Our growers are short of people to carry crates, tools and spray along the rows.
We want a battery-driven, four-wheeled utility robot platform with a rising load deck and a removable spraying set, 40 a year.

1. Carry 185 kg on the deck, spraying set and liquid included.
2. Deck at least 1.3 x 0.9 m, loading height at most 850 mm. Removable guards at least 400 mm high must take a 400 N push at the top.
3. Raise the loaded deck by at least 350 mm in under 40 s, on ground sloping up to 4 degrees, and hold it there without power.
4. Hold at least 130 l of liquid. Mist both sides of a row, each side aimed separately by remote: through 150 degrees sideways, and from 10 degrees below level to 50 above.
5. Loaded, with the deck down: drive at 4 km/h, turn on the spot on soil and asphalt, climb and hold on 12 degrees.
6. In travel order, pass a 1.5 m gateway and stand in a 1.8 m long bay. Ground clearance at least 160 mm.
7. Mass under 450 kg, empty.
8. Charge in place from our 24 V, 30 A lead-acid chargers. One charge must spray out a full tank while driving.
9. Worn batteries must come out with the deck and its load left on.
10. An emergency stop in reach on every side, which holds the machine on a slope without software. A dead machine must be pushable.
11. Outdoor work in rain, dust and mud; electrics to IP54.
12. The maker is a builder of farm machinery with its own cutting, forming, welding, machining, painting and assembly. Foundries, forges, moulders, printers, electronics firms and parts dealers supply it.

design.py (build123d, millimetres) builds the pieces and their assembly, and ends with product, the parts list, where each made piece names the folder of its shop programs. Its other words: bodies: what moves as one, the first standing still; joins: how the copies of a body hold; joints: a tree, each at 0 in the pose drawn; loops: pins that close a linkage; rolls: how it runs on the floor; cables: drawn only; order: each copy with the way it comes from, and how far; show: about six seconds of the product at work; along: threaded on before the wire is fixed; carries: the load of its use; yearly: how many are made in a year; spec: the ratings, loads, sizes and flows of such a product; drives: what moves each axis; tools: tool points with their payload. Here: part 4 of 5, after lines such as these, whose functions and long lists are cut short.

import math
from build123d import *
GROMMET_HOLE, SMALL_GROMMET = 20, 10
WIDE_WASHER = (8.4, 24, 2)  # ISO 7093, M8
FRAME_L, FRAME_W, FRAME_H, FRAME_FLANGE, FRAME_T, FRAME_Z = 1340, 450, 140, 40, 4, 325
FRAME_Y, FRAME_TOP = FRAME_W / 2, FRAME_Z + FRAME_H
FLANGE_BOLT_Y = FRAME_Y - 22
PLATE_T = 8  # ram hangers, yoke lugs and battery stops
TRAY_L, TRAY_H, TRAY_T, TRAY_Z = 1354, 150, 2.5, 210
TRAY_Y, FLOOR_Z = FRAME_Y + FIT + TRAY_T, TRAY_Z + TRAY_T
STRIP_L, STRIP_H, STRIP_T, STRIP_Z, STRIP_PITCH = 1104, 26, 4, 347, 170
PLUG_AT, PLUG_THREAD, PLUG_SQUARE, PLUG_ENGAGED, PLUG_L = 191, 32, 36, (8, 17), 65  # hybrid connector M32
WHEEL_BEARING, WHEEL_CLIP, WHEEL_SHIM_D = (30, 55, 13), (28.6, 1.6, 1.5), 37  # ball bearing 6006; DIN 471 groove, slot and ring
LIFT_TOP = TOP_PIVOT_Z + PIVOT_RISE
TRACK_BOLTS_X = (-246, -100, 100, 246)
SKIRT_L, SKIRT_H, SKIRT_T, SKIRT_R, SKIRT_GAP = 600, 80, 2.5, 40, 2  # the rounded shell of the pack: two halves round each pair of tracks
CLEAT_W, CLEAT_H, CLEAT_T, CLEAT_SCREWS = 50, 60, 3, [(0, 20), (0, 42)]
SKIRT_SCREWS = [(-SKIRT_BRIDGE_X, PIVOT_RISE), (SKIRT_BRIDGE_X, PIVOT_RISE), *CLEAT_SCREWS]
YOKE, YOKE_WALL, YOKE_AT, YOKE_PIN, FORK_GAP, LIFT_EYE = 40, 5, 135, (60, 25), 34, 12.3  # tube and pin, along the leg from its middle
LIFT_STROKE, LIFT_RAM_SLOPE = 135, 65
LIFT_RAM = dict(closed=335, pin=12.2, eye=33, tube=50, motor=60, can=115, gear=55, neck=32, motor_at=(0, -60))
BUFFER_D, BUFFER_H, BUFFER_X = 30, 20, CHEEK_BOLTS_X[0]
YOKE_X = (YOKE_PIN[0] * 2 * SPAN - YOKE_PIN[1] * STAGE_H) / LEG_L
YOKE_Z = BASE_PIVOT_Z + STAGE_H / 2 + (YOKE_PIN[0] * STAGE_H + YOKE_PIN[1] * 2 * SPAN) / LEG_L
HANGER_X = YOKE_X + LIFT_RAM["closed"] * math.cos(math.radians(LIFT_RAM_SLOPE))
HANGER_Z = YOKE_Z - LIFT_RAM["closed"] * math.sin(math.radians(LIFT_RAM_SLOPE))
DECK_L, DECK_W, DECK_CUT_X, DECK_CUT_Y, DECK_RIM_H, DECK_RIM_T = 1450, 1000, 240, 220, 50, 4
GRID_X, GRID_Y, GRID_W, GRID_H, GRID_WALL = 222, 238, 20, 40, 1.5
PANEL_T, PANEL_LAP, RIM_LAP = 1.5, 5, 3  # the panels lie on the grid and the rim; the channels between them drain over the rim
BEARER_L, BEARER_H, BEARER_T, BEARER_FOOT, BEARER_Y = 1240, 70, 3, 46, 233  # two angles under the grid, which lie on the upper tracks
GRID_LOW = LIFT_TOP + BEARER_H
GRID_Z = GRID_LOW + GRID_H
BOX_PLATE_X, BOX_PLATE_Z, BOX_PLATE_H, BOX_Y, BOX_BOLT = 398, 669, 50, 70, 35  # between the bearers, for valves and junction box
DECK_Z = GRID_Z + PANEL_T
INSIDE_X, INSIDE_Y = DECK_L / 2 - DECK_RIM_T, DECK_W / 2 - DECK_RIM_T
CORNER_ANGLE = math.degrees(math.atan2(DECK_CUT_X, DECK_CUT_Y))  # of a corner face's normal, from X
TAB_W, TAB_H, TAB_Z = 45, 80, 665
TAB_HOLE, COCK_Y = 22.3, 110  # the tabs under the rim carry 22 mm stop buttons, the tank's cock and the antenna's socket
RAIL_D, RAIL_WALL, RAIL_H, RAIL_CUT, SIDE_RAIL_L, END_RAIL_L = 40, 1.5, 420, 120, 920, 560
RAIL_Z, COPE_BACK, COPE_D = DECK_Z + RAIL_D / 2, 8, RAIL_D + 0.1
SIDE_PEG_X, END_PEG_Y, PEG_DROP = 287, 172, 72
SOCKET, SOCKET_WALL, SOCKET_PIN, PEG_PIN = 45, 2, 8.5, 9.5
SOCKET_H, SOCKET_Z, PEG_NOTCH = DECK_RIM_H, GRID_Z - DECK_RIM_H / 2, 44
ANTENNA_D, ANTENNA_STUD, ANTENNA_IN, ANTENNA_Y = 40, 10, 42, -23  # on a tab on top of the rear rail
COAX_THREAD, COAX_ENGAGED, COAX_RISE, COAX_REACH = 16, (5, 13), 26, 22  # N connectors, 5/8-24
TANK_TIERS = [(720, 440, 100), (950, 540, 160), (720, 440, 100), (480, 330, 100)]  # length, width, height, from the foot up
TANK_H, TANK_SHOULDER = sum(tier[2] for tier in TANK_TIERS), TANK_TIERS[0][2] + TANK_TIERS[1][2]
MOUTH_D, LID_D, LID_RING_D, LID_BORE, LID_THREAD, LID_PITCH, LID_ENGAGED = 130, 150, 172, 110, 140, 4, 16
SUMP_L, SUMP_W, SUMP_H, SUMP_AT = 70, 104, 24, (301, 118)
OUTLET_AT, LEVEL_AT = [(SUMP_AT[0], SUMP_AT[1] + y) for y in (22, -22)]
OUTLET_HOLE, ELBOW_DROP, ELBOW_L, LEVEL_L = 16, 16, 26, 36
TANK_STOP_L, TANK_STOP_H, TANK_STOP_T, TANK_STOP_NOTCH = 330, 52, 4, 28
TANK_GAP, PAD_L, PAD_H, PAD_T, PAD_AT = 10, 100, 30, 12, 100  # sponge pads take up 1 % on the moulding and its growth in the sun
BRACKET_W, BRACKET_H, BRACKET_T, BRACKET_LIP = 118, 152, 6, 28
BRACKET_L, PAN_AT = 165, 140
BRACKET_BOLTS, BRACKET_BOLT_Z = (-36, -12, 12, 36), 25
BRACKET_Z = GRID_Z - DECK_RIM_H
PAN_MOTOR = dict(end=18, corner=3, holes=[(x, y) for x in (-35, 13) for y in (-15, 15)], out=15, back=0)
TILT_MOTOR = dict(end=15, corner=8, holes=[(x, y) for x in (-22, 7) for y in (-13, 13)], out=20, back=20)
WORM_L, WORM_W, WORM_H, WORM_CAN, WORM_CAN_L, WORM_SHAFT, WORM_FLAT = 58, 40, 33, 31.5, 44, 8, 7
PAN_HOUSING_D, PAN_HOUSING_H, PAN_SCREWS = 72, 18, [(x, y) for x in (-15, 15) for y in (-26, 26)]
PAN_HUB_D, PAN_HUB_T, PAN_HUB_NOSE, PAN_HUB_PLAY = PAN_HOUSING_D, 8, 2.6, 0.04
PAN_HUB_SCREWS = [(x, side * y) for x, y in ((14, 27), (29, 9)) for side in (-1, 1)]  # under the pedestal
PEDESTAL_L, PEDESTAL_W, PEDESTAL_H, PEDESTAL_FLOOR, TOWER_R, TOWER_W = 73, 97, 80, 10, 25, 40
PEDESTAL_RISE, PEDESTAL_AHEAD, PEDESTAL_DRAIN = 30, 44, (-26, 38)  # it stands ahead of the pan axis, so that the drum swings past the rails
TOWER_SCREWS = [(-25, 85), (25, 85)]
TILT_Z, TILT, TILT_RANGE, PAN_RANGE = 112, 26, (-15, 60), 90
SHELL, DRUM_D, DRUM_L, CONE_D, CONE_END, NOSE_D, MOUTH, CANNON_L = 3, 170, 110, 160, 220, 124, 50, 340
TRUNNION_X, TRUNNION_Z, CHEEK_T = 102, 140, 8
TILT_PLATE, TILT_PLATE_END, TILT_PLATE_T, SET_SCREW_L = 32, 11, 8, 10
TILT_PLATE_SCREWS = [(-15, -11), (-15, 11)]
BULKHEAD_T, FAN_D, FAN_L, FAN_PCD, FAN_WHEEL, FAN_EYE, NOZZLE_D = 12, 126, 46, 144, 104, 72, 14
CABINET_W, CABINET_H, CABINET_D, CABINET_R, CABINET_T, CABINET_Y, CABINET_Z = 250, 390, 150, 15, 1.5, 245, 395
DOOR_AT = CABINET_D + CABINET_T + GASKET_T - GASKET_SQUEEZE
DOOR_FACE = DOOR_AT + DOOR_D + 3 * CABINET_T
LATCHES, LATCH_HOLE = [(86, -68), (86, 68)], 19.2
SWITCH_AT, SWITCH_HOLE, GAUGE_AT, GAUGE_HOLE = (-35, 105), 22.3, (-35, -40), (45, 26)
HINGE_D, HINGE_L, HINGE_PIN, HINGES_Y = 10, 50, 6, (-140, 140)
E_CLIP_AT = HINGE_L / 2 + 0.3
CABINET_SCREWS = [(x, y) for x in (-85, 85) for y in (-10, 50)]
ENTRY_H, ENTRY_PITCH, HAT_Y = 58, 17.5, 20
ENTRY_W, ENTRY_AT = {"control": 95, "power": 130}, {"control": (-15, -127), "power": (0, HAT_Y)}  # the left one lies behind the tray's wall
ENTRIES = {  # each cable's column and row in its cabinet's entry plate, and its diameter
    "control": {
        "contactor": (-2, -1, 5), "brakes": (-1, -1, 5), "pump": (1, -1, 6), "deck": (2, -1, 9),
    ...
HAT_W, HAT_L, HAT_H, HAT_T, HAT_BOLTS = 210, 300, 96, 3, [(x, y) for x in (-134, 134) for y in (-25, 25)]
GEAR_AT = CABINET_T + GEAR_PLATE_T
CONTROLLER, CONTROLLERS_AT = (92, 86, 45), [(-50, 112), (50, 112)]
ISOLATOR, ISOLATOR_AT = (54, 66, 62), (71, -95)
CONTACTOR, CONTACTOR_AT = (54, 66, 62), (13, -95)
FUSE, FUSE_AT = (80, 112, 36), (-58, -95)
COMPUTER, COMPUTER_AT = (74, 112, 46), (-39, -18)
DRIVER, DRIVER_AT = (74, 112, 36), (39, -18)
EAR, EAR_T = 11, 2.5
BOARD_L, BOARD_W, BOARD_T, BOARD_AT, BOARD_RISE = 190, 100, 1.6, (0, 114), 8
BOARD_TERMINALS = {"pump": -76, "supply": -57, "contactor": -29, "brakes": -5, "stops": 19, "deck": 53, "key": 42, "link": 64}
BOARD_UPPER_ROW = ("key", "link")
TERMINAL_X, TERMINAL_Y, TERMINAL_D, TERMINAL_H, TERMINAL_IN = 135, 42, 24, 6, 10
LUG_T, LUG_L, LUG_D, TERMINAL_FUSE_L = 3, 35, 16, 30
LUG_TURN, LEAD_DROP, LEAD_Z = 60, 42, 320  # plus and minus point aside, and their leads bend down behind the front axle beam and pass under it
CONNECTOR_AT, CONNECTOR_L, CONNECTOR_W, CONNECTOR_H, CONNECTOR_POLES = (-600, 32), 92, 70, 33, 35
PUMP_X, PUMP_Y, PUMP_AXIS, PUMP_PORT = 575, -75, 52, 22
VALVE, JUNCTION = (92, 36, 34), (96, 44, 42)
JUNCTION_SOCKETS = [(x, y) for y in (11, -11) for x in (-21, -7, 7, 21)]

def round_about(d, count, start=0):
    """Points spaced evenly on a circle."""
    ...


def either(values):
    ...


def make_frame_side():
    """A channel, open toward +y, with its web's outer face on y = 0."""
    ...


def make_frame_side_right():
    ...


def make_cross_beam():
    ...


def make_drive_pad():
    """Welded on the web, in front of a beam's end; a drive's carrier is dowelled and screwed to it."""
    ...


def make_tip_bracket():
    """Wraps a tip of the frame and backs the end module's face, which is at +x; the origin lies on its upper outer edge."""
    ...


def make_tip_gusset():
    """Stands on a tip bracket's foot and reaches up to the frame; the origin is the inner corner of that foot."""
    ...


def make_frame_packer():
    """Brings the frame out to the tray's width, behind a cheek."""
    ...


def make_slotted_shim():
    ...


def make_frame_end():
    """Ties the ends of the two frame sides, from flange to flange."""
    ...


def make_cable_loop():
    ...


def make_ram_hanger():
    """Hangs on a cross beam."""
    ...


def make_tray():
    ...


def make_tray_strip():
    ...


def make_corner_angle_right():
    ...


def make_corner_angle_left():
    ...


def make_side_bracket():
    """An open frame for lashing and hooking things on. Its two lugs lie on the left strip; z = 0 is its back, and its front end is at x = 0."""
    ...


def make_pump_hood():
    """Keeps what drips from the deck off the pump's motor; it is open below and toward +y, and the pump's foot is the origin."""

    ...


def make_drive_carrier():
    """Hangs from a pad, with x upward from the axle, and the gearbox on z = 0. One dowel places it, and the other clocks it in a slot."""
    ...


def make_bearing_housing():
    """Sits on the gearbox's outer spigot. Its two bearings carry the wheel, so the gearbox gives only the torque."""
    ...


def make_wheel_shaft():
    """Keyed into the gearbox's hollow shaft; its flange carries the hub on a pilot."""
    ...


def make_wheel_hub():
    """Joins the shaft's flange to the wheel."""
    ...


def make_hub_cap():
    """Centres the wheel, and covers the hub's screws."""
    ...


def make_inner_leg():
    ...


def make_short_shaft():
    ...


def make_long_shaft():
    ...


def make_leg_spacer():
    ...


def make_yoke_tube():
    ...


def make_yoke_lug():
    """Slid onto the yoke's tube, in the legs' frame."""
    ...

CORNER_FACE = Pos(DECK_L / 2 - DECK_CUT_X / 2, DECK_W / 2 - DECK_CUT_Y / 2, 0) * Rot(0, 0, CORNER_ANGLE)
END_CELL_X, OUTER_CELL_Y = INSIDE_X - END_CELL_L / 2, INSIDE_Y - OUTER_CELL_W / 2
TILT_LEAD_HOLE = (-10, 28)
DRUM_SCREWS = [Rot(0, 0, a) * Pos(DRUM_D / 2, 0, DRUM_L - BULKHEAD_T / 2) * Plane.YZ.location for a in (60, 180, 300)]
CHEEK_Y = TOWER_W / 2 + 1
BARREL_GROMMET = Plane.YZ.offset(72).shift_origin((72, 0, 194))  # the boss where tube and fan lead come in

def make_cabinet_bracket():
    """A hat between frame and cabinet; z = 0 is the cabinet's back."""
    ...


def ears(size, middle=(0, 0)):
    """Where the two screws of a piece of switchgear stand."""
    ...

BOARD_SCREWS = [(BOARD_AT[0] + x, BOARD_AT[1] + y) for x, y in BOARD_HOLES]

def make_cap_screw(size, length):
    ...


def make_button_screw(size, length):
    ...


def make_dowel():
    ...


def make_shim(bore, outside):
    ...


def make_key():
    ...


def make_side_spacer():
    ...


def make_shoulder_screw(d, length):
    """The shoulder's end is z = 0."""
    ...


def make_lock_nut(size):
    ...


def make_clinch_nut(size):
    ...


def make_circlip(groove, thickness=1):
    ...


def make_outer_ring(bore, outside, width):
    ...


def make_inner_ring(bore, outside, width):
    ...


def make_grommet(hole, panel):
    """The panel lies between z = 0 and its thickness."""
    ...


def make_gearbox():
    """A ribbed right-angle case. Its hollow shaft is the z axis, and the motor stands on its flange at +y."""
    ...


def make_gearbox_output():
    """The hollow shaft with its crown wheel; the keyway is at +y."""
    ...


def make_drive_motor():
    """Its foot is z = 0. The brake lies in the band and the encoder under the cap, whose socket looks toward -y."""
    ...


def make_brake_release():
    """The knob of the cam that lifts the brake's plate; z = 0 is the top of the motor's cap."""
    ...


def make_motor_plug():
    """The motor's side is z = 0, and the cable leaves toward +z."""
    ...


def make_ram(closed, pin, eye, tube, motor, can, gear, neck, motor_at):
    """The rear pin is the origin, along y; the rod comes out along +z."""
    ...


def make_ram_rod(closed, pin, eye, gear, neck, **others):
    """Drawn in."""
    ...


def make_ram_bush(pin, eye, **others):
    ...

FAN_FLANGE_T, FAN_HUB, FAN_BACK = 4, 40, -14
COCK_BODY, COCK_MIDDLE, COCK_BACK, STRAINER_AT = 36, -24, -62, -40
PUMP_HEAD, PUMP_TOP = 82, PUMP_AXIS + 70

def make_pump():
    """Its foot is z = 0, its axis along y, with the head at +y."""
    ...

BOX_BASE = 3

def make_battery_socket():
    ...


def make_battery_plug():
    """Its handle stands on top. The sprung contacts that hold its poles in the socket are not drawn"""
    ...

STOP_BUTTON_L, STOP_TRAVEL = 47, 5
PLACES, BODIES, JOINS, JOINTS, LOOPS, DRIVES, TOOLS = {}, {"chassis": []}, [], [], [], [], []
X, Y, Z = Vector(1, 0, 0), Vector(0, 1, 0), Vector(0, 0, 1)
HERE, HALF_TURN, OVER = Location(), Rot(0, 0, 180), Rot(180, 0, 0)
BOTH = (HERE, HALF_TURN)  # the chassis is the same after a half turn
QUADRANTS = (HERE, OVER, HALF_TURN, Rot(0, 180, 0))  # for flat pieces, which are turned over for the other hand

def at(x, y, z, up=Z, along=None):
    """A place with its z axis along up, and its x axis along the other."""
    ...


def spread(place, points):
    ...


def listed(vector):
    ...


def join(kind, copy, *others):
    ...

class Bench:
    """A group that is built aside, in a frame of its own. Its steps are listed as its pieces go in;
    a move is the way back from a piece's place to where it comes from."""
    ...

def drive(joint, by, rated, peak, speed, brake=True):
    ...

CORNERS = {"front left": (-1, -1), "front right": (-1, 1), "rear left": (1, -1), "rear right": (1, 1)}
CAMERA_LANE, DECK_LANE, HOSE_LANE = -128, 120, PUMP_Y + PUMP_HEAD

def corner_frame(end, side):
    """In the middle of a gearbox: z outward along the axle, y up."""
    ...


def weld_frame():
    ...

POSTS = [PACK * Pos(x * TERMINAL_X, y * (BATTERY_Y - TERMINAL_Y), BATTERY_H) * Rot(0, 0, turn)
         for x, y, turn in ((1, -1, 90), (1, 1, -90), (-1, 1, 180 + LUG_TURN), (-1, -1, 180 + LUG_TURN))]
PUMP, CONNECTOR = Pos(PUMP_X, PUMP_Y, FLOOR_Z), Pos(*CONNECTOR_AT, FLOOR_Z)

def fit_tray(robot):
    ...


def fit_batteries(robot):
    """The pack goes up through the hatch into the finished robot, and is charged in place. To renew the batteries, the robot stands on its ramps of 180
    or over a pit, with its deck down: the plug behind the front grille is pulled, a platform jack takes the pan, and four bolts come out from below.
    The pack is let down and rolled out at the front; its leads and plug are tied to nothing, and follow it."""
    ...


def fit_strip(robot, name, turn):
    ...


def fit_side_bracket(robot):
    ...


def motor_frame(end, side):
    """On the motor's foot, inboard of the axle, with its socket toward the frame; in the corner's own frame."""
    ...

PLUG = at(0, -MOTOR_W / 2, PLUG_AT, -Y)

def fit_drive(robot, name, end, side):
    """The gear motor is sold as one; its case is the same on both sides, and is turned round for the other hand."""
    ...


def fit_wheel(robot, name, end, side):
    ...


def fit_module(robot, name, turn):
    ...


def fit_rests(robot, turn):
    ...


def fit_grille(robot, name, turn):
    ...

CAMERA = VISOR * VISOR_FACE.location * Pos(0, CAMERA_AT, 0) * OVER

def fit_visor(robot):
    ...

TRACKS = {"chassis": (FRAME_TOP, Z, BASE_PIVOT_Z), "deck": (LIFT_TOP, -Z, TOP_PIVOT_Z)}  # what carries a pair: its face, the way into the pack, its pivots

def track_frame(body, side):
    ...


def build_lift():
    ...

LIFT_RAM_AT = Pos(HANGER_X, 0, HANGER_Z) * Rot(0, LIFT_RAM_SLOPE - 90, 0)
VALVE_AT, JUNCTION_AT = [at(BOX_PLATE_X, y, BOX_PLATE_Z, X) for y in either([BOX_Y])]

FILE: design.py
def fit_lift(robot):
    ram = [robot.place("Lift ram", LIFT_RAM_AT, "lift ram"), robot.place("Lift ram rod", LIFT_RAM_AT, "lift rod")]
    bushes = [robot.place("Lift ram bush", at(x, 0, z, Y), body) for x, z, body in ((HANGER_X, HANGER_Z, "lift ram"), (YOKE_X, YOKE_Z, "lift rod"))]
    robot.step(ram + bushes, LIFT_RAM_AT.z_axis.direction * 60, Z * 260)
    fork = FORK_GAP / 2 + PLATE_T
    robot.pin(12, 50, at(HANGER_X, -fork, HANGER_Z, Y), via=[X * 110])
    robot.take(build_lift(), Z * 100)
    for s in (-1, 1):
        robot.screws("Bolt M8x16", [at(x, s * FLANGE_BOLT_Y, FRAME_TOP - FRAME_T, -Z) for x in TRACK_BOLTS_X], 17, via=[Y * s * -70])
    robot.pin(12, 50, at(YOKE_X, -fork, YOKE_Z, Y), body="lower inner legs", via=[Z * 90])
    for body in TRACKS:
        for s in (-1, 1):
            track = track_frame(body, s)
            robot.put("Lift skirt", track, Y * s * 240, body=body)
            cleated = CLEAT_SCREWS if body == "chassis" else []
            # These screws end inside the web, since the rollers' shafts run along it
            robot.screws("Button screw M6x8", [track * at(x, -SKIRT_T, z, -Y) for x, z in SKIRT_SCREWS if (x, z) not in cleated], 12, body)
            if cleated:
                cleat = track * at(0, -SKIRT_T, 0, -Y)
                robot.put("Skirt cleat", cleat, Y * s * 20)
                robot.screws("Button screw M6x12", spread(cleat * Pos(0, 0, CLEAT_T), cleated), 14)
    robot.joint("lift ram", "chassis", "lift ram", (HANGER_X, 0, HANGER_Z), Y)
    robot.joint("lift", "lift ram", "lift rod", (HANGER_X, 0, HANGER_Z), LIFT_RAM_AT.z_axis.direction, "slide", range=[0, LIFT_STROKE])
    robot.loop("lift rod", "lower inner legs", (YOKE_X, 0, YOKE_Z), Y)
    # The robot travels with the deck on its buffers. The deck rises only on slopes under 5 degrees, and the robot then only creeps;
    # it comes down only while a button is held.
    drive("lift", ram, 12000, 12000, 4)


# ---------------------------------------------------------------- Deck, rails and tank
RAILS = {  # each rail's frame (x along it, y outward, y = 0 on the rim's inside), its kind and its pegs
    "right": (Pos(0, INSIDE_Y, 0), "Side", SIDE_RAIL_L, SIDE_PEG_X), "left": (HALF_TURN * Pos(0, INSIDE_Y, 0), "Side", SIDE_RAIL_L, SIDE_PEG_X),
    "rear": (Rot(0, 0, -90) * Pos(0, INSIDE_X, 0), "End", END_RAIL_L, END_PEG_Y), "front": (Rot(0, 0, 90) * Pos(0, INSIDE_X, 0), "End", END_RAIL_L, END_PEG_Y),
}
STOP_BUTTONS = {name: frame * at(0, 0, TAB_Z, Y, -X) for name, (frame, *_) in RAILS.items()}  # under the middle of each side
COCK, ANTENNA_SOCKET = [at(INSIDE_X, y, TAB_Z, X) for y in (COCK_Y, -COCK_Y)]
ANTENNA_TAB = Pos(INSIDE_X - SOCKET / 2 - ANTENNA_IN, ANTENNA_Y, RAIL_Z + RAIL_H + RAIL_D / 2) * Rot(0, 0, -90)
ANTENNA = ANTENNA_TAB * Pos(0, 0, DECK_RIM_T)  # above tank and rails, it sees all round at every height of the deck


def weld_deck():
    bench, grid_z = Bench("deck", HERE, "deck"), GRID_LOW + GRID_H / 2
    rims = [bench.put("Deck rim", Pos(0, 0, GRID_Z - DECK_RIM_H))]
    rims.append(bench.put("Deck rim", HALF_TURN * Pos(0, 0, GRID_Z - DECK_RIM_H), -X * 30, weld=rims[0]))
    beams = {j: bench.put("Deck beam", Pos(0, j * GRID_Y, grid_z), Z * 60, weld=rims) for j in (-1, 0, 1)}
    ribs = {}
    for i in range(-2, 3):
        for j in (-1, 1):
            bench.put("Deck inner rib", at(i * GRID_X, j * GRID_Y / 2, grid_z, along=Y), Z * 60, weld=[beams[0], beams[j]])
            ribs[i, j] = bench.put("Deck outer rib", at(i * GRID_X, j * OUTER_CELL_Y, grid_z, along=Y), Z * 60, weld=[beams[j], rims[i < 0]])
    bearers = [bench.put("Deck bearer", track_frame("deck", j) * Pos(0, FRAME_Y - BEARER_Y, 0) * Rot(0, 180, 0), -Z * 30, weld=beams[j]) for j in (-1, 1)]
    bench.put("Box plate", at(BOX_PLATE_X, 0, BOX_PLATE_Z, X), X * 240, weld=bearers)
    for j, bearer in zip((-1, 1), bearers):
        for x in either([BUFFER_X]):
            bench.put("Bearer gusset", at(x, j * BEARER_Y, LIFT_TOP, X * -j, Y * -j), Y * -j * 50, weld=[bearer, beams[j]])
    panels = {}
    for quadrant, (i, j) in zip(QUADRANTS, ((1, 1), (1, -1), (-1, -1), (-1, 1))):
        corner = at(i * CORNER_FACE.position.X, j * CORNER_FACE.position.Y, GRID_Z, along=Vector(i * DECK_CUT_Y, j * DECK_CUT_X))
        bench.put("Deck gusset", corner * Rot(90, 0, 0), -Z * 50, weld=[rims[i < 0], beams[j]])
        inner, outer = [beams[0], beams[j]], [beams[j], rims[i < 0]]
        cells = [("inner", GRID_X / 2, GRID_Y / 2, inner), ("sump" if i == j == 1 else "inner", 1.5 * GRID_X, GRID_Y / 2, inner), ("end", END_CELL_X, GRID_Y / 2, inner),
                 ("side", GRID_X / 2, OUTER_CELL_Y, outer), ("peg", 1.5 * GRID_X, OUTER_CELL_Y, outer), ("corner", END_CELL_X, OUTER_CELL_Y, outer)]
        # Each panel is laid on and stitched along two of its edges, 20 in every 100; the other two are tacked
        panels[i, j] = [bench.put(f"Deck {kind} panel", Pos(0, 0, GRID_Z + PANEL_T / 2) * quadrant * Pos(x, y, 0), Z * 20, weld=seams) for kind, x, y, seams in cells]
    (length, width, _), stops = TANK_TIERS[0], []
    for s in (-1, 1):  # each with its z axis toward the tank
        for place, seams in ((at(0, s * (width / 2 + TANK_GAP + TANK_STOP_T / 2), DECK_Z, Y * -s, X * s), [panels[i, s][0] for i in (-1, 1)]),
                             (at(s * (length / 2 + TANK_GAP + TANK_STOP_T / 2), 0, DECK_Z, X * -s, Y * -s), [panels[s, j][1] for j in (-1, 1)])):
            stops.append((bench.put("Tank stop", place, Z * 20, weld=seams), place))
    for place in [*STOP_BUTTONS.values(), COCK, ANTENNA_SOCKET]:
        bench.put("Deck tab", place, -Z * 20, weld=rims[place.position.X < -1])
    sockets = {}
    for name, (frame, kind, _, peg) in RAILS.items():
        for s in (-1, 1):
            place = frame * Pos(s * peg, -SOCKET / 2, SOCKET_Z)  # welded with the rail in them as the jig
            i, j = [1 if v > 0 else -1 for v in (place.position.X, place.position.Y)]
            toward, tube, panel = (-s, ribs[i, j], panels[i, j][4]) if kind == "Side" else (s, beams[j], panels[i, j][2])
            socket = bench.put("Rail socket", place, -Z * 60, weld=[rims[i < 0], panel])
            bench.put("Socket gusset", place * at(0, 0, GRID_LOW - DECK_RIM_T / 2 - SOCKET_Z, Z * -toward, X * toward), -Z * 20, weld=[socket, rims[i < 0], tube])
            sockets.setdefault(name, []).append(socket)
    for stop, place in stops:  # after coating
        for x in either([PAD_AT]):
            pad = place * Pos(x, PAD_H, TANK_STOP_T / 2)
            bench.put("Tank pad", pad, pad.z_axis.direction * 15, glue=stop)  # drawn at its free thickness
    for piece, place in (("Valve block", VALVE_AT), ("Junction box", JUNCTION_AT)):
        bench.put(piece, place, X * 30)
        bench.bolts("Cap screw", 5, 16, spread(place * Pos(0, 0, BOX_BASE), [(x, 0) for x in either([BOX_BOLT])]), BOX_BASE + BEARER_T)
    for place in STOP_BUTTONS.values():
        out = place.z_axis.direction
        bench.unit({"Stop button": "deck", "Stop button head": "deck"}, place, out * 55)
        bench.put("Switch nut", place * Pos(0, 0, -DECK_RIM_T) * OVER, out * -50)
    return bench, beams, [quadrant[0] for quadrant in panels.values()], sockets


def bolt_deck(robot):
    """Its bearers lie flat on the upper tracks, so the deck is only set down; the screws are tightened with the deck raised."""
    for s in (-1, 1):
        for piece, height in (("Wide washer", BEARER_T), ("Bolt M8x16", BEARER_T + WIDE_WASHER[2])):
            robot.screws(piece, [Pos(x, s * FLANGE_BOLT_Y, LIFT_TOP + height) for x in TRACK_BOLTS_X], 18, "deck", via=[Y * s * -50])


def fit_rail(robot, name, sockets):
    frame, kind, length, peg = RAILS[name]
    bench = Bench(f"{name} rail", frame * at(0, -SOCKET / 2, RAIL_Z, -Y), "deck")
    foot = bench.put(f"{kind} rail foot", Pos(-length / 2, 0, 0))
    middle = bench.put("Rail middle post", at(0, 0, 0, X, Y), Y * 30, weld=foot)
    top = bench.put(f"{kind} rail top", Pos(length / 2 - RAIL_CUT, RAIL_H, 0) * HALF_TURN, Y * 30, weld=middle)
    for s, hand in ((1, HERE), (-1, Rot(0, 180, 0))):
        post = bench.put("Rail post", hand * Pos(length / 2, 0, 0) * Rot(0, 0, 90), Z * 60, weld=foot)
        bench.put("Rail knee", hand * Pos(length / 2, RAIL_H - RAIL_CUT, 0) * Rot(0, 0, 135), Z * 60, weld=[post, top])
        bench.put("Rail peg", at(s * peg, 0, 0, X, -Y), -Y * 30, weld=foot)
    if name == "rear":
        bench.put("Antenna tab", bench.frame.inverse() * ANTENNA_TAB, Y * 20, weld=top)
    robot.take(bench, Z * 90)
    for s, socket in zip((-1, 1), sockets):
        out = s if kind == "Side" else -s  # the ring lies where there is room to pull it
        pin = frame * at(s * peg + out * SOCKET / 2, -SOCKET / 2, SOCKET_Z, X * out, Z)
        robot.put("Detent pin", pin, pin.z_axis.direction * 60, -Z * 45, body="deck", snap=socket)  # its sprung ball is drawn fixed


OUTLET, LEVEL_ELBOW = Pos(*OUTLET_AT, DECK_Z - SUMP_H), Pos(*LEVEL_AT, DECK_Z - SUMP_H) * Rot(0, 0, -90)
LEVEL = LEVEL_ELBOW * at(ELBOW_L, 0, -ELBOW_DROP, X)  # it feels the head of water over the sump's floor


def fit_tank(robot, panels):
    bench, top = Bench("tank", HERE, "deck"), Pos(0, 0, DECK_Z + TANK_H)
    tank = bench.put("Tank", Pos(0, 0, DECK_Z), rests=panels)
    join("weld", bench.unit({"Lid ring": "deck", "Tank lid": "lid"}, top, Z * 20)[0], tank)
    bench.joint("lid", "deck", "lid", top.position, Z, "screw", pitch=LID_PITCH, range=[0, 360 * LID_ENGAGED / LID_PITCH], comes_out=True)
    _, elbow = [bench.put("Tank outlet", place, -Z * 20, weld=tank) for place in (OUTLET, LEVEL_ELBOW)]
    bench.put("Level probe", LEVEL, -Y * 20, press=elbow)
    robot.take(bench, Z * 110)


def fit_cock(robot):
    cock = robot.put("Tank cock", COCK, -X * 30, -Z * 25, body="deck")
    robot.put("Switch nut", COCK, X * 25, body="deck")
    robot.put("Cock handle", COCK, X * 20, body="deck", press=cock)


def fit_antenna(robot):
    """Its lead is unplugged at the rim when the rear rail is taken off."""
    robot.put("Antenna", ANTENNA, Z * 20, body="deck")
    robot.put("Jam nut", ANTENNA_TAB * OVER, -Z * 15, body="deck")
    robot.put("Antenna socket", ANTENNA_SOCKET, X * 35, body="deck")
    robot.put("Switch nut", ANTENNA_SOCKET * Pos(0, 0, -DECK_RIM_T) * OVER, -X * 30, -Z * 25, body="deck")
    robot.put("Antenna plug", ANTENNA_SOCKET, X * 20, body="deck")


# ---------------------------------------------------------------- Cannons
def cannon_frames(side):
    """The bracket, the pan axis on its top, and the barrel."""
    bracket = Pos(CORNER_FACE.position.X, side * CORNER_FACE.position.Y, BRACKET_Z) * Rot(0, 0, side * CORNER_ANGLE)
    pan = bracket * Pos(PAN_AT, 0, BRACKET_H)
    return bracket, pan, pan * Pos(PEDESTAL_AHEAD, 0, PEDESTAL_RISE + TILT_Z) * Rot(0, 90 - TILT, 0) * Pos(-TRUNNION_X, 0, -TRUNNION_Z)


def build_barrel(name, frame):
    bench, seat = Bench(f"{name} barrel", frame, f"{name} barrel"), Pos(0, 0, DRUM_L - BULKHEAD_T)
    barrel = bench.put("Cannon barrel")
    bench.put("Grommet", BARREL_GROMMET.offset(-FRAME_T).location, X * 20, snap=barrel)
    nose = bench.put("Cannon nose", HERE, Z * 30, glue=barrel)
    bench.put("Nozzle", Pos(0, 0, CANNON_L - 10), Z * 50, glue=nose)
    fan = bench.unit({"Fan": bench.body, "Impeller": f"{name} fan"}, seat, -Z * 30)
    bench.screws("Tapping screw 3.5x13", [seat * at(x, y, -FAN_FLANGE_T, -Z) for x, y in round_about(FAN_PCD, 4, 45)], 16)
    bench.put("Cannon drum", HERE, -Z * 70)
    for place in DRUM_SCREWS:
        bench.screws("Tapping screw 3.5x13", [place], 16)
    bench.joint(f"{name} fan", bench.body, f"{name} fan", (0, 0, DRUM_L / 2), Z)
    drive(f"{name} fan", fan, 0.1, 0.2, 54000, False)
    TOOLS.append({"on": nose, "at": bench.point(0, 0, CANNON_L), "payload_kg": 0.2})  # water in the hose, and the jet's push
    return bench


def fit_cannon(robot, name, side):
    bracket, pan, barrel = cannon_frames(side)
    turning, tilting, box = f"{name} pedestal", f"{name} barrel", Pos(PEDESTAL_AHEAD, 0, PEDESTAL_RISE)
    head = Bench(turning, pan, turning)
    head.put("Pedestal left", box)
    trunnion, lean = box * Pos(0, 0, TILT_Z), Rot(0, 90 - TILT, 0)
    tilt = [head.place("Tilt motor", trunnion * at(0, WORM_H / 2, 0, Y, Z)), head.place("Tilt motor shaft", trunnion * lean * at(0, WORM_H / 2, 0, Y, Z), tilting)]
    head.step(tilt, -Y * 50)
    head.screws("Countersunk screw M4x8", spread(box * at(0, TOWER_W / 2, TILT_Z, Y, Z), TILT_MOTOR["holes"]), 12)
    half = head.put("Pedestal right", box, -Y * 50)
    head.put("Small grommet", box * at(PEDESTAL_L / 2 - SHELL, *TILT_LEAD_HOLE, X), X * 20, snap=half)
    head.screws("Tapping screw 3.5x32", [box * at(x, TOWER_W / 2, z, Y) for x, z in TOWER_SCREWS], 35)
    hub = head.put("Pan hub", HERE, -Z * 20)
    head.screws("Tapping screw 3.5x16", [at(x, y, PEDESTAL_RISE - PAN_HUB_T, -Z) for x, y in PAN_HUB_SCREWS], 20)
    head.take(build_barrel(name, barrel), lean.x_axis.direction * -60)
    for s in (-1, 1):
        outside = s * (CHEEK_Y + CHEEK_T + TILT_PLATE_T)
        plate = trunnion * lean * at(0, outside - s * TILT_PLATE_T / 2, 0, -Y)
        head.put("Tilt plate", plate, Y * s * 15, body=tilting)
        head.screws("Tapping screw 3.5x16", [trunnion * lean * at(x, outside, z, Y * s) for x, z in TILT_PLATE_SCREWS], 20, tilting)
        head.screws(f"Set screw M4x{SET_SCREW_L}", [plate * at(0, WORM_FLAT - WORM_SHAFT / 2 + SET_SCREW_L, 0, Y)], 15, tilting)

    seat = Bench(f"{name} pan bearing", pan, "deck")
    housing = seat.put("Pan housing")
    outer, inner = seat.unit({"Pan bearing outer": "deck", "Pan bearing inner": turning}, HERE, -Z * 30)
    join("press", outer, housing)
    join("press", inner, hub)
    head.take(seat, -Z * 30)
    head.screws("Pan circlip", [at(0, 0, -0.15, -Z)], 10)

    bench = Bench(f"{name} cannon", pan, "deck")
    arm = bench.put("Cannon bracket", Pos(-PAN_AT, 0, -BRACKET_H))
    bench.put("Cable loop", at(BRACKET_T - PAN_AT, 0, -BRACKET_H * 0.6, Z, -Y), X * 20, weld=arm)
    motor = bench.unit({"Pan motor": "deck", "Pan motor shaft": turning}, Pos(0, 0, -BRACKET_T), -Z * 40)
    bench.screws("Countersunk screw M4x10", spread(HERE, PAN_MOTOR["holes"]), 15)
    bench.take(head, Z * 40)
    bench.screws("Cap screw M5x20", [at(x, y, -BRACKET_T, -Z) for x, y in PAN_SCREWS], 25)
    robot.take(bench, Vector(bench.way(X)) * 60)
    robot.bolts("Button screw", 6, 20, [bracket * at(BRACKET_T, y, BRACKET_BOLT_Z, X) for y in BRACKET_BOLTS], BRACKET_T + DECK_RIM_T, "deck")

    bench.joint(f"{name} pan", "deck", turning, (0, 0, 0), Z, range=[-PAN_RANGE, PAN_RANGE])
    bench.joint(f"{name} tilt", turning, tilting, trunnion.position, -Y, range=[angle - TILT for angle in TILT_RANGE])
    # The gear motors hold the cannon against its weight, jet and wind. A branch that pushes with 30 N slips their clutches,
    # and the sensors on their outputs bring the cannon back.
    drive(f"{name} pan", motor, 3.5, 6, 48)
    drive(f"{name} tilt", tilt, 3.5, 6, 48)


def fit_shelves(robot):
    """The front pair. The rear pair comes loose, and takes the cannons' places when crates are carried."""
    for side in (-1, 1):
        face = HALF_TURN * cannon_frames(side)[0]
        robot.put("Corner shelf", face, face.x_axis.direction * 30, body="deck")
        robot.bolts("Button screw", 6, 16, [face * at(DECK_RIM_T, y, BRACKET_BOLT_Z, X) for y in BRACKET_BOLTS], 2 * DECK_RIM_T, "deck")


# ---------------------------------------------------------------- Cabinets
CONTROL_CABINET, POWER_CABINET = [turn * at(0, -CABINET_Y, CABINET_Z, -Y) for turn in BOTH]

GEAR = {
    "control": [("Computer", COMPUTER, COMPUTER_AT), ("Motor driver", DRIVER, DRIVER_AT)],
    "power": [*[("Wheel controller", CONTROLLER, middle) for middle in CONTROLLERS_AT], ("Isolator", ISOLATOR, ISOLATOR_AT), ("Contactor", CONTACTOR, CONTACTOR_AT), ("Fuse block", FUSE, FUSE_AT)],
}
HINGE_X, HINGE_Z = -(CABINET_W + HINGE_D) / 2, CABINET_D - 3
HINGES = [at(HINGE_X, y, HINGE_Z, Y) for y in HINGES_Y]
LATCH_TURN, DOOR_SWING = 90, 120  # an open door lies against a tyre


def build_door(name, frame, switch, insert):
    bench, face = Bench(f"{name} door", frame, f"{name} door"), Pos(0, 0, DOOR_FACE)
    plate = bench.put("Door plate", face)
    ring = bench.put("Cabinet front", face * Pos(0, 0, -2 * CABINET_T), -Z * 20, weld=plate)
    bands = [bench.put("Door band", Pos(0, 0, DOOR_AT + CABINET_T) * turn, -Z * 20, weld=ring) for turn in BOTH]
    join("weld", *bands)
    bench.put("Cabinet front", Pos(0, 0, DOOR_AT), -Z * 20, weld=bands)  # presses on the whole width of the gasket
    for hinge, band in zip(HINGES, bands[::-1]):
        bench.put("Hinge socket half", hinge, -X * 20, weld=band)
    inside = Pos(0, 0, -CABINET_T) * OVER
    bench.put(switch, face * Pos(*SWITCH_AT), Z * 50)
    bench.put("Switch nut", face * Pos(*SWITCH_AT) * inside, -Z * 50)
    bench.put(insert, face * Pos(*GAUGE_AT), Z * 40, press=plate)  # its clips are not drawn
    latches = {}
    for k, point in enumerate(LATCHES, 1):
        latch, place = f"{name} latch {k}", face * Pos(*point)
        latches[latch] = bench.unit({"Latch": bench.body, "Latch knob": latch}, place, Z * 35)
        bench.put("Latch nut", place * inside, -Z * 30)
        bench.put("Latch cam", place, -Z * 15, body=latch)
    return bench, latches


def fit_cabinet_bracket(robot, name, frame):
    mount = Bench(f"{name} cabinet bracket", frame)
    bracket = mount.put("Cabinet bracket", Pos(0, HAT_Y, 0))
    mount.clinch(6, [at(x, y, -HAT_T, -Z) for x, y in CABINET_SCREWS], bracket)
    out = frame.z_axis.direction
    robot.take(mount, out * 40)
    robot.bolts("Button screw", 8, 20, spread(frame * Pos(0, HAT_Y, FRAME_Y - CABINET_Y + HAT_T), HAT_BOLTS), HAT_T + FRAME_T, nuts_via=[out * -35])


def fit_cabinet(robot, name, frame, switch, insert):
    box, out = Bench(f"{name} cabinet", frame), frame.z_axis.direction
    back = box.put(f"{name.capitalize()} back")
    hoods = [box.put("Cabinet hood", Pos(0, 0, CABINET_T) * turn, Z * 20, weld=back) for turn in BOTH]
    sides = [box.put("Cabinet side", at(s * (CABINET_W - CABINET_T) / 2, 0, (CABINET_D + CABINET_T) / 2, X), X * s * 20, weld=[back, *hoods]) for s in (-1, 1)]
    front = box.put("Cabinet front", Pos(0, 0, CABINET_D), Z * 20, weld=hoods + sides)
    for hinge, hood in zip(HINGES, hoods[::-1]):  # the pins with their grooves are capped, and the doors' sockets plugged, for coating; they are greased after it
        box.put("Hinge pin half", hinge, -X * 20, weld=hood)
    box.put("Door gasket", Pos(0, 0, CABINET_D + CABINET_T), Z * 20, glue=front)  # drawn at its free thickness; the shut door squeezes it by a third
    box.put(f"{name.capitalize()} entry plate", Pos(*ENTRY_AT[name]), Z * 180, press=back)  # its sealing lip is not drawn
    robot.take(box, out * 40)

    gear = Bench(f"{name} gear", frame)
    gear.put(f"{name.capitalize()} plate", Pos(0, 0, CABINET_T))
    for piece, size, middle in GEAR[name]:
        gear.put(piece, Pos(*middle, GEAR_AT), Z * 20)
        gear.screws("Cap screw M4x8", spread(Pos(0, 0, GEAR_AT + EAR_T), ears(size, middle)), 12)
    if name == "control":
        gear.screws("Board standoff", spread(Pos(0, 0, GEAR_AT), BOARD_SCREWS), 10)
        gear.put("Output board", Pos(*BOARD_AT, GEAR_AT + BOARD_RISE), Z * 20)
        gear.screws("Cap screw M3x6", spread(Pos(0, 0, GEAR_AT + BOARD_RISE + BOARD_T), BOARD_SCREWS), 10)
    robot.take(gear, out * 180)
    robot.screws("Cap screw M6x16", spread(frame * Pos(0, 0, GEAR_AT), CABINET_SCREWS), 20)

    door, latches = build_door(name, frame, switch, insert)
    aside = frame.x_axis.direction * -20
    robot.take(door, Z * (HINGE_L / 2 + 6), aside, out * 70)
    robot.step([robot.place("E-clip 4", frame * hinge * Pos(0, 0, E_CLIP_AT)) for hinge in HINGES], aside)  # they keep the door on its pins
    door.joint(door.body, "chassis", door.body, (HINGE_X, 0, HINGE_Z), -Y, range=[0, DOOR_SWING], after=dict.fromkeys(latches, LATCH_TURN), holds_by="hand")
    for latch, (x, y) in zip(latches, LATCHES):
        door.joint(latch, door.body, latch, (x, y, DOOR_FACE), Z, range=[0, LATCH_TURN], holds_by=latches[latch])


# ---------------------------------------------------------------- The robot, in the order of assembly
def build_robot():
    robot = Bench("robot")
    robot.take(weld_frame())
    fit_cabinet_bracket(robot, "control", CONTROL_CABINET)
    fit_cabinet_bracket(robot, "power", POWER_CABINET)
    fit_tray(robot)
    for name, turn in zip(("right", "left"), BOTH):
        fit_strip(robot, name, turn)
    fit_side_bracket(robot)
    fit_lift(robot)
    for name, turn in zip(("rear", "front"), BOTH):
        fit_module(robot, name, turn)
        fit_grille(robot, name, turn)
    fit_visor(robot)
    for turn in BOTH:
        fit_rests(robot, turn)
    for name, corner in CORNERS.items():
        fit_drive(robot, name, *corner)
    fit_cabinet(robot, "control", CONTROL_CABINET, "Key switch", "Battery gauge")
    fit_cabinet(robot, "power", POWER_CABINET, "Isolator switch", "Charging socket")
    deck, beams, panels, sockets = weld_deck()
    robot.take(deck, Z * 100)
    bolt_deck(robot)
    TOOLS.append({"on": beams[0], "at": [0, 0, DECK_Z], "payload_kg": 185})
    for name, side in (("left", -1), ("right", 1)):
        fit_cannon(robot, name, side)
    fit_shelves(robot)
    fit_tank(robot, panels)
    for name in RAILS:
        fit_rail(robot, name, sockets[name])
    fit_cock(robot)
    fit_antenna(robot)
    wheels = [fit_wheel(robot, name, *corner) for name, corner in CORNERS.items()]
    fit_batteries(robot)
    return robot.steps, wheels, list(beams.values())


ORDER, WHEELS, DECK_BEAMS = build_robot()


# ================================================================ Cables and hoses
CABLES = []
BEND = 3.2  # radius of every bend, in diameters


def on(frame, *points):
    return [(frame * Pos(*point)).position for point in points]


def cable(d, *way, finish="black rubber"):
    """The way lists corners, each run of them after the name of the body that carries it."""
    corners = []
    for item in way:
        if isinstance(item, str):
            body = item
        else:
            corners.append((body, Vector(item)))
    heads = [(b - a).normalized() for (_, a), (_, b) in zip(corners, corners[1:])]
    through = [(*corners[0], heads[0])]
    for (body, corner), before, after in zip(corners[1:], heads, heads[1:]):
        half, radius = math.radians(before.get_angle(after)) / 2, BEND * d
        if half > 0.01:
            middle = corner + (after - before).normalized() * radius * (1 / math.cos(half) - 1)
            through += [(body, corner - before * radius * math.tan(half), before), (body, middle, (before + after).normalized()), (body, corner + after * radius * math.tan(half), after)]
    through.append((*corners[-1], heads[-1]))
    CABLES.append({"d": d, "finish": finish, "through": [[body, listed(point), listed(head)] for body, point, head in through]})


def terminal(size, middle, row, x=0, top=False):
    """On the outer face, or on top, of a piece of switchgear's upper (1) or lower (-1) row of terminals."""
    return (middle[0] + x, middle[1] + row * (size[1] / 2 - (9 if top else 2)), GEAR_AT + size[2] - (0 if top else 5))


CABINETS = {"control": CONTROL_CABINET, "power": POWER_CABINET}
RUN_Y, RUN_Z = 175, 442  # the harness lies along the frame and over its beams
FRONT_LANES, LEADS_ASIDE = {-1: -205, 1: 178}, 4.5  # the front motors' cables pass outside the batteries' way down, and the main leads outside the right one
WIRE, HOSE = "#c02020 rubber", "#303030 rubber"


def leave(cabinet, name, end):
    """From a terminal to the cable's hole in the entry plate; also gives its diameter, and the hole's x and z on the chassis."""
    (column, row, d), (x, y) = ENTRIES[cabinet][name], ENTRY_AT[cabinet]
    over = cabinet == "control" and end[1] > HAT_Y  # from the board, over computer and driver
    height = GEAR_AT + COMPUTER[2] + 3 * d - 8 * row + 8 if over else max(end[2], 6 * d)
    points = on(CABINETS[cabinet], end, *[(*end[:2], height)] * over, (x + column * ENTRY_PITCH, y + row * ENTRY_PITCH, height))
    return d, points, points[-1].X, points[-1].Z


def over_floor(name, u, w):
    """From a hole of the power cabinet down to the tray, and across it to u and w on the left; each row of holes is one layer."""
    column, row, _ = ENTRIES["power"][name]
    x, y, low = -column * ENTRY_PITCH, RUN_Y - 4 - 15 * row, FLOOR_Z + 25 + 15 * row
    return [(x, y, CABINET_Z + HAT_Y + row * ENTRY_PITCH), (x, y, low), (x, 0, low), (u, -110, w)]


def board_terminal(name, x=0):
    row = 1 if name in BOARD_UPPER_ROW else -1
    return (BOARD_AT[0] + BOARD_TERMINALS[name] + x, BOARD_AT[1] + row * (BOARD_W / 2 - 4), GEAR_AT + BOARD_RISE + BOARD_T + 8)


def jumper(cabinet, d, first, last, height, finish="black rubber"):
    """Inside a cabinet, up from one terminal and down on another."""
    cable(d, "chassis", *on(CABINETS[cabinet], first, (*first[:2], height), (*last[:2], height), last), finish=finish)


def to_door(cabinet, d, start, end, lane, bight, finish="black rubber", slack=()):
    """It runs along the hinge from the bight, so that it twists as the door opens; slack: corners of a loop on its way there."""
    x, height = lane - CABINET_W / 2 + 27, end[2] - 4 * d - 2
    fixed, moving = [start, (*start[:2], height - 30), *[(*corner, height) for corner in slack], (x, bight, height)], [(x, end[1], height), (*end[:2], height), end]
    cable(d, "chassis", *on(CABINETS[cabinet], *fixed), f"{cabinet} door", *on(CABINETS[cabinet], *moving), finish=finish)


def lay_power():
    lugs = [(post * Pos(LUG_L, 0, TERMINAL_H + LUG_D / 2 - 0.5)).position for post in POSTS]
    minus, plus = lugs[2], (POSTS[3] * Pos(LUG_L - 2 + TERMINAL_FUSE_L, 0, TERMINAL_H + 13)).position
    cable(13, "chassis", *lugs[:2])
    leads = (("battery plus", plus, terminal(ISOLATOR, ISOLATOR_AT, 1), -1, WIRE), ("battery minus", minus, terminal(FUSE, FUSE_AT, 1, -27), 1, "black rubber"))
    for name, post, end, pole, finish in leads:  # from the post under the beam to the connector's plug, and from its socket along the frame's right side
        plug, socket = on(CONNECTOR, *[(pole * CONNECTOR_POLES / 2, y, CONNECTOR_H / 2) for y in either([CONNECTOR_L])])
        y, ahead = plug.Y - 75 + 20 * pole, POSTS[3].x_axis.direction
        drop = post + ahead * ((plus.X - post.X) / ahead.X + LEAD_DROP)
        cable(13, "chassis", post, drop, (drop.X, drop.Y, LEAD_Z), (plug.X, y, LEAD_Z), (plug.X, y, plug.Z), plug, finish=finish)
        d, inside, x, z = leave("power", name, end)
        y = FRAME_Y - 30 - 7 * pole
        cable(d, "chassis", *inside, (x, y + LEADS_ASIDE, z), (-75, y + LEADS_ASIDE, z), (-290, y, STRIP_Z), (socket.X, y, STRIP_Z), (socket.X, y, socket.Z), socket, finish=finish)

    ends = [Vector(terminal(size, middle, -1, side * (size[0] / 2 - 6), True)) - Z * 5 for size, middle, side in ((ISOLATOR, ISOLATOR_AT, -1), (CONTACTOR, CONTACTOR_AT, 1))]
    cable(9, "chassis", *on(POWER_CABINET, *ends), finish=WIRE)  # a sleeved copper link
    jumper("power", 13, terminal(CONTACTOR, CONTACTOR_AT, 1, 12, True), terminal(FUSE, FUSE_AT, -1, -26, True), 115, WIRE)
    jumper("power", 7, terminal(ISOLATOR, ISOLATOR_AT, -1, 0, True), terminal(FUSE, FUSE_AT, -1, 30, True), 96, WIRE)  # 10 mm2, to the service fuse
    jumper("power", 7, terminal(ISOLATOR, ISOLATOR_AT, 1, 14, True), terminal(FUSE, FUSE_AT, -1, 14, True), 130, WIRE)  # 10 mm2, to the charging and switch fuses
    to_door("power", 4, terminal(FUSE, FUSE_AT, -1, -14, True), (*SWITCH_AT, DOOR_FACE - 40), 0, -30, slack=[(-5, -120), (-5, -30)])  # from the 2 A fuse to the switch, and back to two terminals
    jumper("power", 4, terminal(FUSE, FUSE_AT, -1, 22, True), terminal(ISOLATOR, ISOLATOR_AT, -1, 12, True), 84)  # and on to the isolator's coils
    for lug, shift, finish in ((-6, 4, WIRE), (4, -4, "black rubber")):  # 6 mm2, to the charging socket
        to_door("power", 5, terminal(FUSE, FUSE_AT, -1, lug, True), (GAUGE_AT[0], GAUGE_AT[1] + shift, DOOR_FACE - 28), 12 + shift, 60 - shift, finish, [(10 - shift, -90), (10 - shift, 60 - shift)])
    for middle, shift in zip(CONTROLLERS_AT, (-16, 16)):
        jumper("power", 10, terminal(FUSE, FUSE_AT, 1, shift + 8, True), terminal(CONTROLLER, middle, -1, 34, True), 104, WIRE)
        jumper("power", 10, terminal(FUSE, FUSE_AT, 1, shift - 8, True), terminal(CONTROLLER, middle, -1, -32, True), 92)
    jumper("power", 4, *[terminal(CONTROLLER, middle, 1, top=True) for middle in CONTROLLERS_AT], 70)
    jumper("power", 5, *[terminal(CONTROLLER, middle, 1, -14, True) for middle in CONTROLLERS_AT], 80, WIRE)  # brake supply, enable and release switches, on to the second controller
    links = {  # from the power cabinet to the control cabinet
        "service plus": (terminal(FUSE, FUSE_AT, 1, 20.5), board_terminal("supply", 4), WIRE),
        "service minus": (terminal(FUSE, FUSE_AT, 1, 15), board_terminal("supply", -4), "black rubber"),
        "driver plus": (terminal(FUSE, FUSE_AT, 1, 31.5), terminal(DRIVER, DRIVER_AT, -1, -17), WIRE),
        "driver minus": (terminal(FUSE, FUSE_AT, 1, 26), terminal(DRIVER, DRIVER_AT, -1, -27), "black rubber"),
        "contactor": (terminal(CONTACTOR, CONTACTOR_AT, 1), board_terminal("contactor"), "black rubber"),
        "brakes": (terminal(CONTROLLER, CONTROLLERS_AT[0], -1, 2), board_terminal("brakes"), WIRE),
        "bus": (terminal(CONTROLLER, CONTROLLERS_AT[0], -1, 24), terminal(COMPUTER, COMPUTER_AT, -1, 6), "black rubber"),
    }
    for name, (start, end, finish) in links.items():
        (d, first, _, _), (_, last, u, w) = leave("power", name, start), leave("control", name, end)
        cable(d, "chassis", *first, *over_floor(name, u, w), *last[::-1], finish=finish)


def lay_control():
    jumper("control", 5, board_terminal("link"), terminal(COMPUTER, COMPUTER_AT, 1, 24, True), 110)
    jumper("control", 4, terminal(COMPUTER, COMPUTER_AT, 1, top=True), terminal(DRIVER, DRIVER_AT, 1, top=True), 100)
    to_door("control", 4, board_terminal("key", 3), (*SWITCH_AT, DOOR_FACE - 40), 0, -70)
    to_door("control", 4, board_terminal("key", -3), (*GAUGE_AT, DOOR_FACE - 28), 6, 120)


def lay_drive(name, end, side):
    """One hybrid cable, from the controller along the frame and up over its flange to the motor's plug."""
    d, inside, x, z = leave("power", name, terminal(CONTROLLER, CONTROLLERS_AT[end < 0], -1, end * side * -12))
    (plug,) = on(corner_frame(end, side) * motor_frame(end, side) * PLUG, (0, 0, PLUG_L))
    y = FRONT_LANES[side] if end < 0 else side * RUN_Y
    rise = [(-280, y, RUN_Z + 3), (-350, -RUN_Y + 20, RUN_Z + 3)] if name == "front left" else [(end * 200, y, RUN_Z), (end * 345, y, RUN_Z)]
    cable(d, "chassis", *inside, (x, y, z), *rise, (plug.X, side * 125, plug.Z), plug, finish="#e07820 rubber")


def along_tray(name, start, to):
    """From the control cabinet rearward along the tray's left wall, as far as x = to; each column of holes is one lane."""
    d, inside, x, z = leave("control", name, start)
    y = -132 - 16 * ENTRIES["control"][name][0]
    return d, [*inside, (x, y, z), (to, y, z)], y, z


def lay_chassis():
    d, inside, x, z = leave("control", "camera", terminal(COMPUTER, COMPUTER_AT, -1, -14))
    y, (stem, behind) = -207, on(CAMERA, (0, 0, -14), (0, 0, -50))
    cable(d, "chassis", *inside, (x, y, z), (-240, y, z), (-434, y, z), (-434, CAMERA_LANE, RUN_Z), (-510, CAMERA_LANE, RUN_Z), (-510, 0, 500), behind, stem)
    d, way, y, z = along_tray("lift", terminal(DRIVER, DRIVER_AT, -1, -5), 100)
    top = LIFT_RAM["neck"] + LIFT_RAM["gear"] + LIFT_RAM["can"]
    cable(d, "chassis", *way, "lift ram", *on(LIFT_RAM_AT, (0, -125, top + 30), (*LIFT_RAM["motor_at"], top + 30), (*LIFT_RAM["motor_at"], top)))
    d, way, y, z = along_tray("pump", board_terminal("pump"), 365)
    high, lane, motor = FLOOR_Z + PUMP_TOP + 12, HOSE_LANE + 30, (PUMP_X, PUMP_Y - 30)
    cable(d, "chassis", *way, (365, lane, z), (440, lane, high), (PUMP_X, lane, high), (*motor, high), (*motor, FLOOR_Z + PUMP_AXIS + 38))


def lay_deck():
    sockets = on(JUNCTION_AT, *[(x, y, JUNCTION[2] + 6) for x, y in JUNCTION_SOCKETS])
    low, down, up, box_x = TRAY_Z + 22, 530, 595, BOX_PLATE_X + JUNCTION[2] / 2

    def bight(name, start, cross, lane, *way):
        """From the control cabinet to the deck, by a bight behind the rear beam that pays out as the deck rises."""
        d, first, left, _ = along_tray(name, start, cross)
        y = DECK_LANE + lane
        cable(d, "chassis", *first, (cross, left, RUN_Z - 22), (cross, y, RUN_Z), (down, y, RUN_Z), (down, y, low), "deck", (up, y, low), (up, y, way[0][2]), *way)

    def button(name, x):
        """The way to the back of a stop button."""
        return on(STOP_BUTTONS[name], (x, 0, -90), (x, 0, -STOP_BUTTON_L))

    for name, start, cross, lane in (("deck", board_terminal("deck"), 342, -15), ("cannons", terminal(DRIVER, DRIVER_AT, -1, 12), 330, -4)):
        y = BOX_Y + 10 + lane
        bight(name, start, cross, lane, (box_x, y, 590), (box_x, y, BOX_PLATE_Z - JUNCTION[1] / 2))
    bight("stops", board_terminal("stops"), 318, 6, (up, 30, 640), *button("rear", 5))
    back, bend, plug = on(ANTENNA_SOCKET, (0, 0, -24), (0, 0, -70), (0, COAX_REACH, COAX_RISE))
    bight("antenna", terminal(COMPUTER, COMPUTER_AT, -1, 26), 308, 14, (up + 12, bend.Y, TAB_Z - 35), bend, back)
    stud, post = ANTENNA.position - Z * 12, INSIDE_X - SOCKET / 2  # its lead is tied down the rail's middle post
    cable(4, "deck", stud, stud - Z * 40, (post, stud.Y, stud.Z - 85), (post, stud.Y, RAIL_Z + 70), (plug.X, plug.Y, RAIL_Z + 25), plug)
    for first, last, y in (("rear", "left", -1), ("left", "front", -1), ("front", "right", 1)):  # on from button to button, tied under the ribs
        start, finish = button(first, -5)[::-1], button(last, 5)
        corners = [(start[1].X, y * 270, GRID_LOW - 9), (finish[0].X, y * 270, GRID_LOW - 9)]
        cable(6, "deck", *start, *corners, *finish)
    first = sockets[0]
    cable(4, "deck", first, first + X * 16, (first.X + 16, VALVE_AT.position.Y, first.Z), (BOX_PLATE_X + VALVE[2], VALVE_AT.position.Y, first.Z))
    level, under, (back, bend) = sockets[1], GRID_LOW - 3, on(LEVEL, (0, 0, LEVEL_L), (0, 0, LEVEL_L + 15))
    cable(4, "deck", back, bend, (bend.X + 60, bend.Y, under), (level.X + 30, bend.Y, under), level + X * 30, level)

    inlet, outlet = on(PUMP, *[(x, PUMP_HEAD, PUMP_TOP) for x in (PUMP_PORT, -PUMP_PORT)])
    mouth, bend = on(OUTLET, (ELBOW_L, 0, -ELBOW_DROP), (ELBOW_L + 41, 0, -ELBOW_DROP))
    cable(12, "deck", mouth, bend, bend - Z * 78, (520, COCK_Y, bend.Z - 78), *on(COCK, (0, 0, COCK_BACK - 60), (0, 0, COCK_BACK)), finish=HOSE)
    cable(12, "deck", *on(COCK, (0, -COCK_BODY, COCK_MIDDLE), (0, -80, COCK_MIDDLE), (0, -135, 14)), finish=HOSE)  # the drain
    strainer, bend = on(COCK, (STRAINER_AT, 0, COCK_BACK), (STRAINER_AT, 0, COCK_BACK - 139))
    y = inlet.Y + 80
    cable(12, "deck", strainer, bend, (bend.X, bend.Y, low), "chassis", (inlet.X, y, low), (inlet.X, y, RUN_Z), (inlet.X, inlet.Y, RUN_Z), inlet, finish=HOSE)
    (valve,) = on(VALVE_AT, (0, -VALVE[1] / 2 - 16, VALVE[2] / 2 + 3))
    x = valve.X - 22  # this bight hangs in front of the rear beam
    cable(12, "chassis", outlet, (outlet.X, outlet.Y, RUN_Z), (x, outlet.Y, RUN_Z), (x, outlet.Y, low), "deck", (valve.X, valve.Y, low), valve, finish=HOSE)

    for name, side, plugs in (("left", -1, sockets[4:6] + sockets[2:3]), ("right", 1, sockets[6:] + sockets[3:4])):
        _, pan, barrel = cannon_frames(side)
        under, below, riser, turning, tilting = -48, -BRACKET_H - 12, 20 - PAN_AT, f"{name} pedestal", f"{name} barrel"
        near, far = PEDESTAL_AHEAD + 72, PEDESTAL_AHEAD + 84  # where the leads hang in front of the pedestal

        def back(plug, y, z, lane):
            """Along the bracket, and under the deck to the box."""
            return [*on(pan, (riser, y, z), (riser, y, below), (riser - 70, y, below)), (plug.X + lane, side * 150, BRACKET_Z - 12), plug + X * lane, plug]

        cable(5, "deck", *on(pan, (PAN_MOTOR["end"] - WORM_L - WORM_CAN_L, 0, -BRACKET_T - WORM_H / 2)), *back(plugs[0], 0, -BRACKET_T - WORM_H / 2, 22))
        y, z = TILT_LEAD_HOLE
        cable(5, turning, *on(pan, (PEDESTAL_AHEAD + 12, y, PEDESTAL_RISE + z), (near, y, PEDESTAL_RISE + z), (near, y, under)), "deck", *back(plugs[1], y, under, 30))
        y, z = -4.5, BARREL_GROMMET.origin.Z
        cable(5, tilting, *on(barrel, (10, y, DRUM_L - BULKHEAD_T), (10, y, z), (TRUNNION_X + 60, y, z)), turning, *on(pan, (far, y, under)), "deck", *back(plugs[2], y, under, 38))
        y = 2.5
        (port,) = on(VALVE_AT, (side * 14, 0, VALVE[2] + 14))
        cable(8, tilting, *on(barrel, (0, 0, CANNON_L - 46), (0, y, z), (TRUNNION_X + 60, y, z)), turning, *on(pan, (far, y, under)), "deck", *back(port, 12, under, 50), finish=HOSE)


lay_power()
lay_control()
for corner in CORNERS:
    lay_drive(corner, *CORNERS[corner])
lay_chassis()
lay_deck()


def copies(piece, shape):
    return [place * shape for place in PLACES[piece]]


if __name__ == "__main__":
    assembly = Compound(children=[
        *copies("Frame side", make_frame_side()),  # Frame side
        *copies("Frame side right", make_frame_side_right()),  # Frame side right
        *copies("Cross beam", make_cross_beam()),  # Cross beam
        *copies("Ram hanger", make_ram_hanger()),  # Ram hanger
        *copies("Drive pad", make_drive_pad()),  # Drive pad
        *copies("Tip bracket", make_tip_bracket()),  # Tip bracket
        *copies("Tip gusset", make_tip_gusset()),  # Tip gusset
        *copies("Frame packer", make_frame_packer()),  # Frame packer
        *copies("Clinch nut M8", make_clinch_nut(8)),  # Clinch nut M8
        *copies("Cable loop", make_cable_loop()),  # Cable loop
        *copies("Frame end", make_frame_end()),  # Frame end
        *copies("Grommet", make_grommet(GROMMET_HOLE, FRAME_T)),  # Grommet
        *copies("Cabinet bracket", make_cabinet_bracket()),  # Cabinet bracket
        *copies("Clinch nut M6", make_clinch_nut(6)),  # Clinch nut M6
        *copies("Button screw M8x20", make_button_screw(8, 20)),  # Button screw M8x20
        *copies("Nut M8", make_lock_nut(8)),  # Nut M8
        *copies("Dowel 8x20", make_dowel()),  # Dowel 8x20
        *copies("Drive carrier", make_drive_carrier()),  # Drive carrier
        *copies("Cap screw M10x20", make_cap_screw(10, 20)),  # Cap screw M10x20
        *copies("Gearbox", make_gearbox()),  # Gearbox
        *copies("Gearbox output", make_gearbox_output()),  # Gearbox output
        *copies("Drive motor", make_drive_motor()),  # Drive motor
        *copies("Bearing housing", make_bearing_housing()),  # Bearing housing
        *copies("Wheel bearing outer", make_outer_ring(*WHEEL_BEARING)),  # Wheel bearing outer
        *copies("Wheel bearing inner", make_inner_ring(*WHEEL_BEARING)),  # Wheel bearing inner
        *copies("Wheel shaft", make_wheel_shaft()),  # Wheel shaft
        *copies("Wheel shim", make_shim(WHEEL_BEARING[0] + 0.1, WHEEL_SHIM_D)),  # Wheel shim
        *copies("Wheel circlip", make_circlip(*WHEEL_CLIP[::2])),  # Wheel circlip
        *copies("Wheel key", make_key()),  # Wheel key
        *copies("Cap screw M8x120", make_cap_screw(8, 120)),  # Cap screw M8x120
        *copies("Cap screw M5x16", make_cap_screw(5, 16)),  # Cap screw M5x16
        *copies("Wheel hub", make_wheel_hub()),  # Wheel hub
        *copies("Cap screw M6x16", make_cap_screw(6, 16)),  # Cap screw M6x16
        *copies("Hub cap", make_hub_cap()),  # Hub cap
        *copies("Small grommet", make_grommet(SMALL_GROMMET, SHELL)),  # Small grommet
        *copies("Brake release", make_brake_release()),  # Brake release
        *copies("Motor plug", make_motor_plug()),  # Motor plug
        *copies("Tray", make_tray()),  # Tray
        *copies("Pump", make_pump()),  # Pump
        *copies("Pump hood", make_pump_hood()),  # Pump hood
        *copies("Button screw M6x16", make_button_screw(6, 16)),  # Button screw M6x16
        *copies("Nut M6", make_lock_nut(6)),  # Nut M6
        *copies("Battery socket", make_battery_socket()),  # Battery socket
        *copies("Battery plug", make_battery_plug()),  # Battery plug
        *copies("Cap screw M6x45", make_cap_screw(6, 45)),  # Cap screw M6x45
        *copies("Slotted shim", make_slotted_shim()),  # Slotted shim
        *copies("Tray strip", make_tray_strip()),  # Tray strip
        *copies("Corner angle right", make_corner_angle_right()),  # Corner angle right
        *copies("Corner angle left", make_corner_angle_left()),  # Corner angle left
        *copies("Side bracket", make_side_bracket()),  # Side bracket
        *copies("Side spacer", make_side_spacer()),  # Side spacer
        *copies("Button screw M6x35", make_button_screw(6, 35)),  # Button screw M6x35
        *copies("Lift ram", make_ram(**LIFT_RAM)),  # Lift ram
        *copies("Lift ram rod", make_ram_rod(**LIFT_RAM)),  # Lift ram rod
        *copies("Lift ram bush", make_ram_bush(**LIFT_RAM)),  # Lift ram bush
        *copies("Shoulder screw 12x50", make_shoulder_screw(12, 50)),  # Shoulder screw 12x50
        *copies("Nut M10", make_lock_nut(10)),  # Nut M10
        *copies("Inner leg", make_inner_leg()),  # Inner leg
        *copies("Long shaft", make_long_shaft()),  # Long shaft
        *copies("Short shaft", make_short_shaft()),  # Short shaft
        *copies("Yoke tube", make_yoke_tube()),  # Yoke tube
        *copies("Yoke lug", make_yoke_lug()),  # Yoke lug
        *copies("Leg spacer", make_leg_spacer()),  # Leg spacer
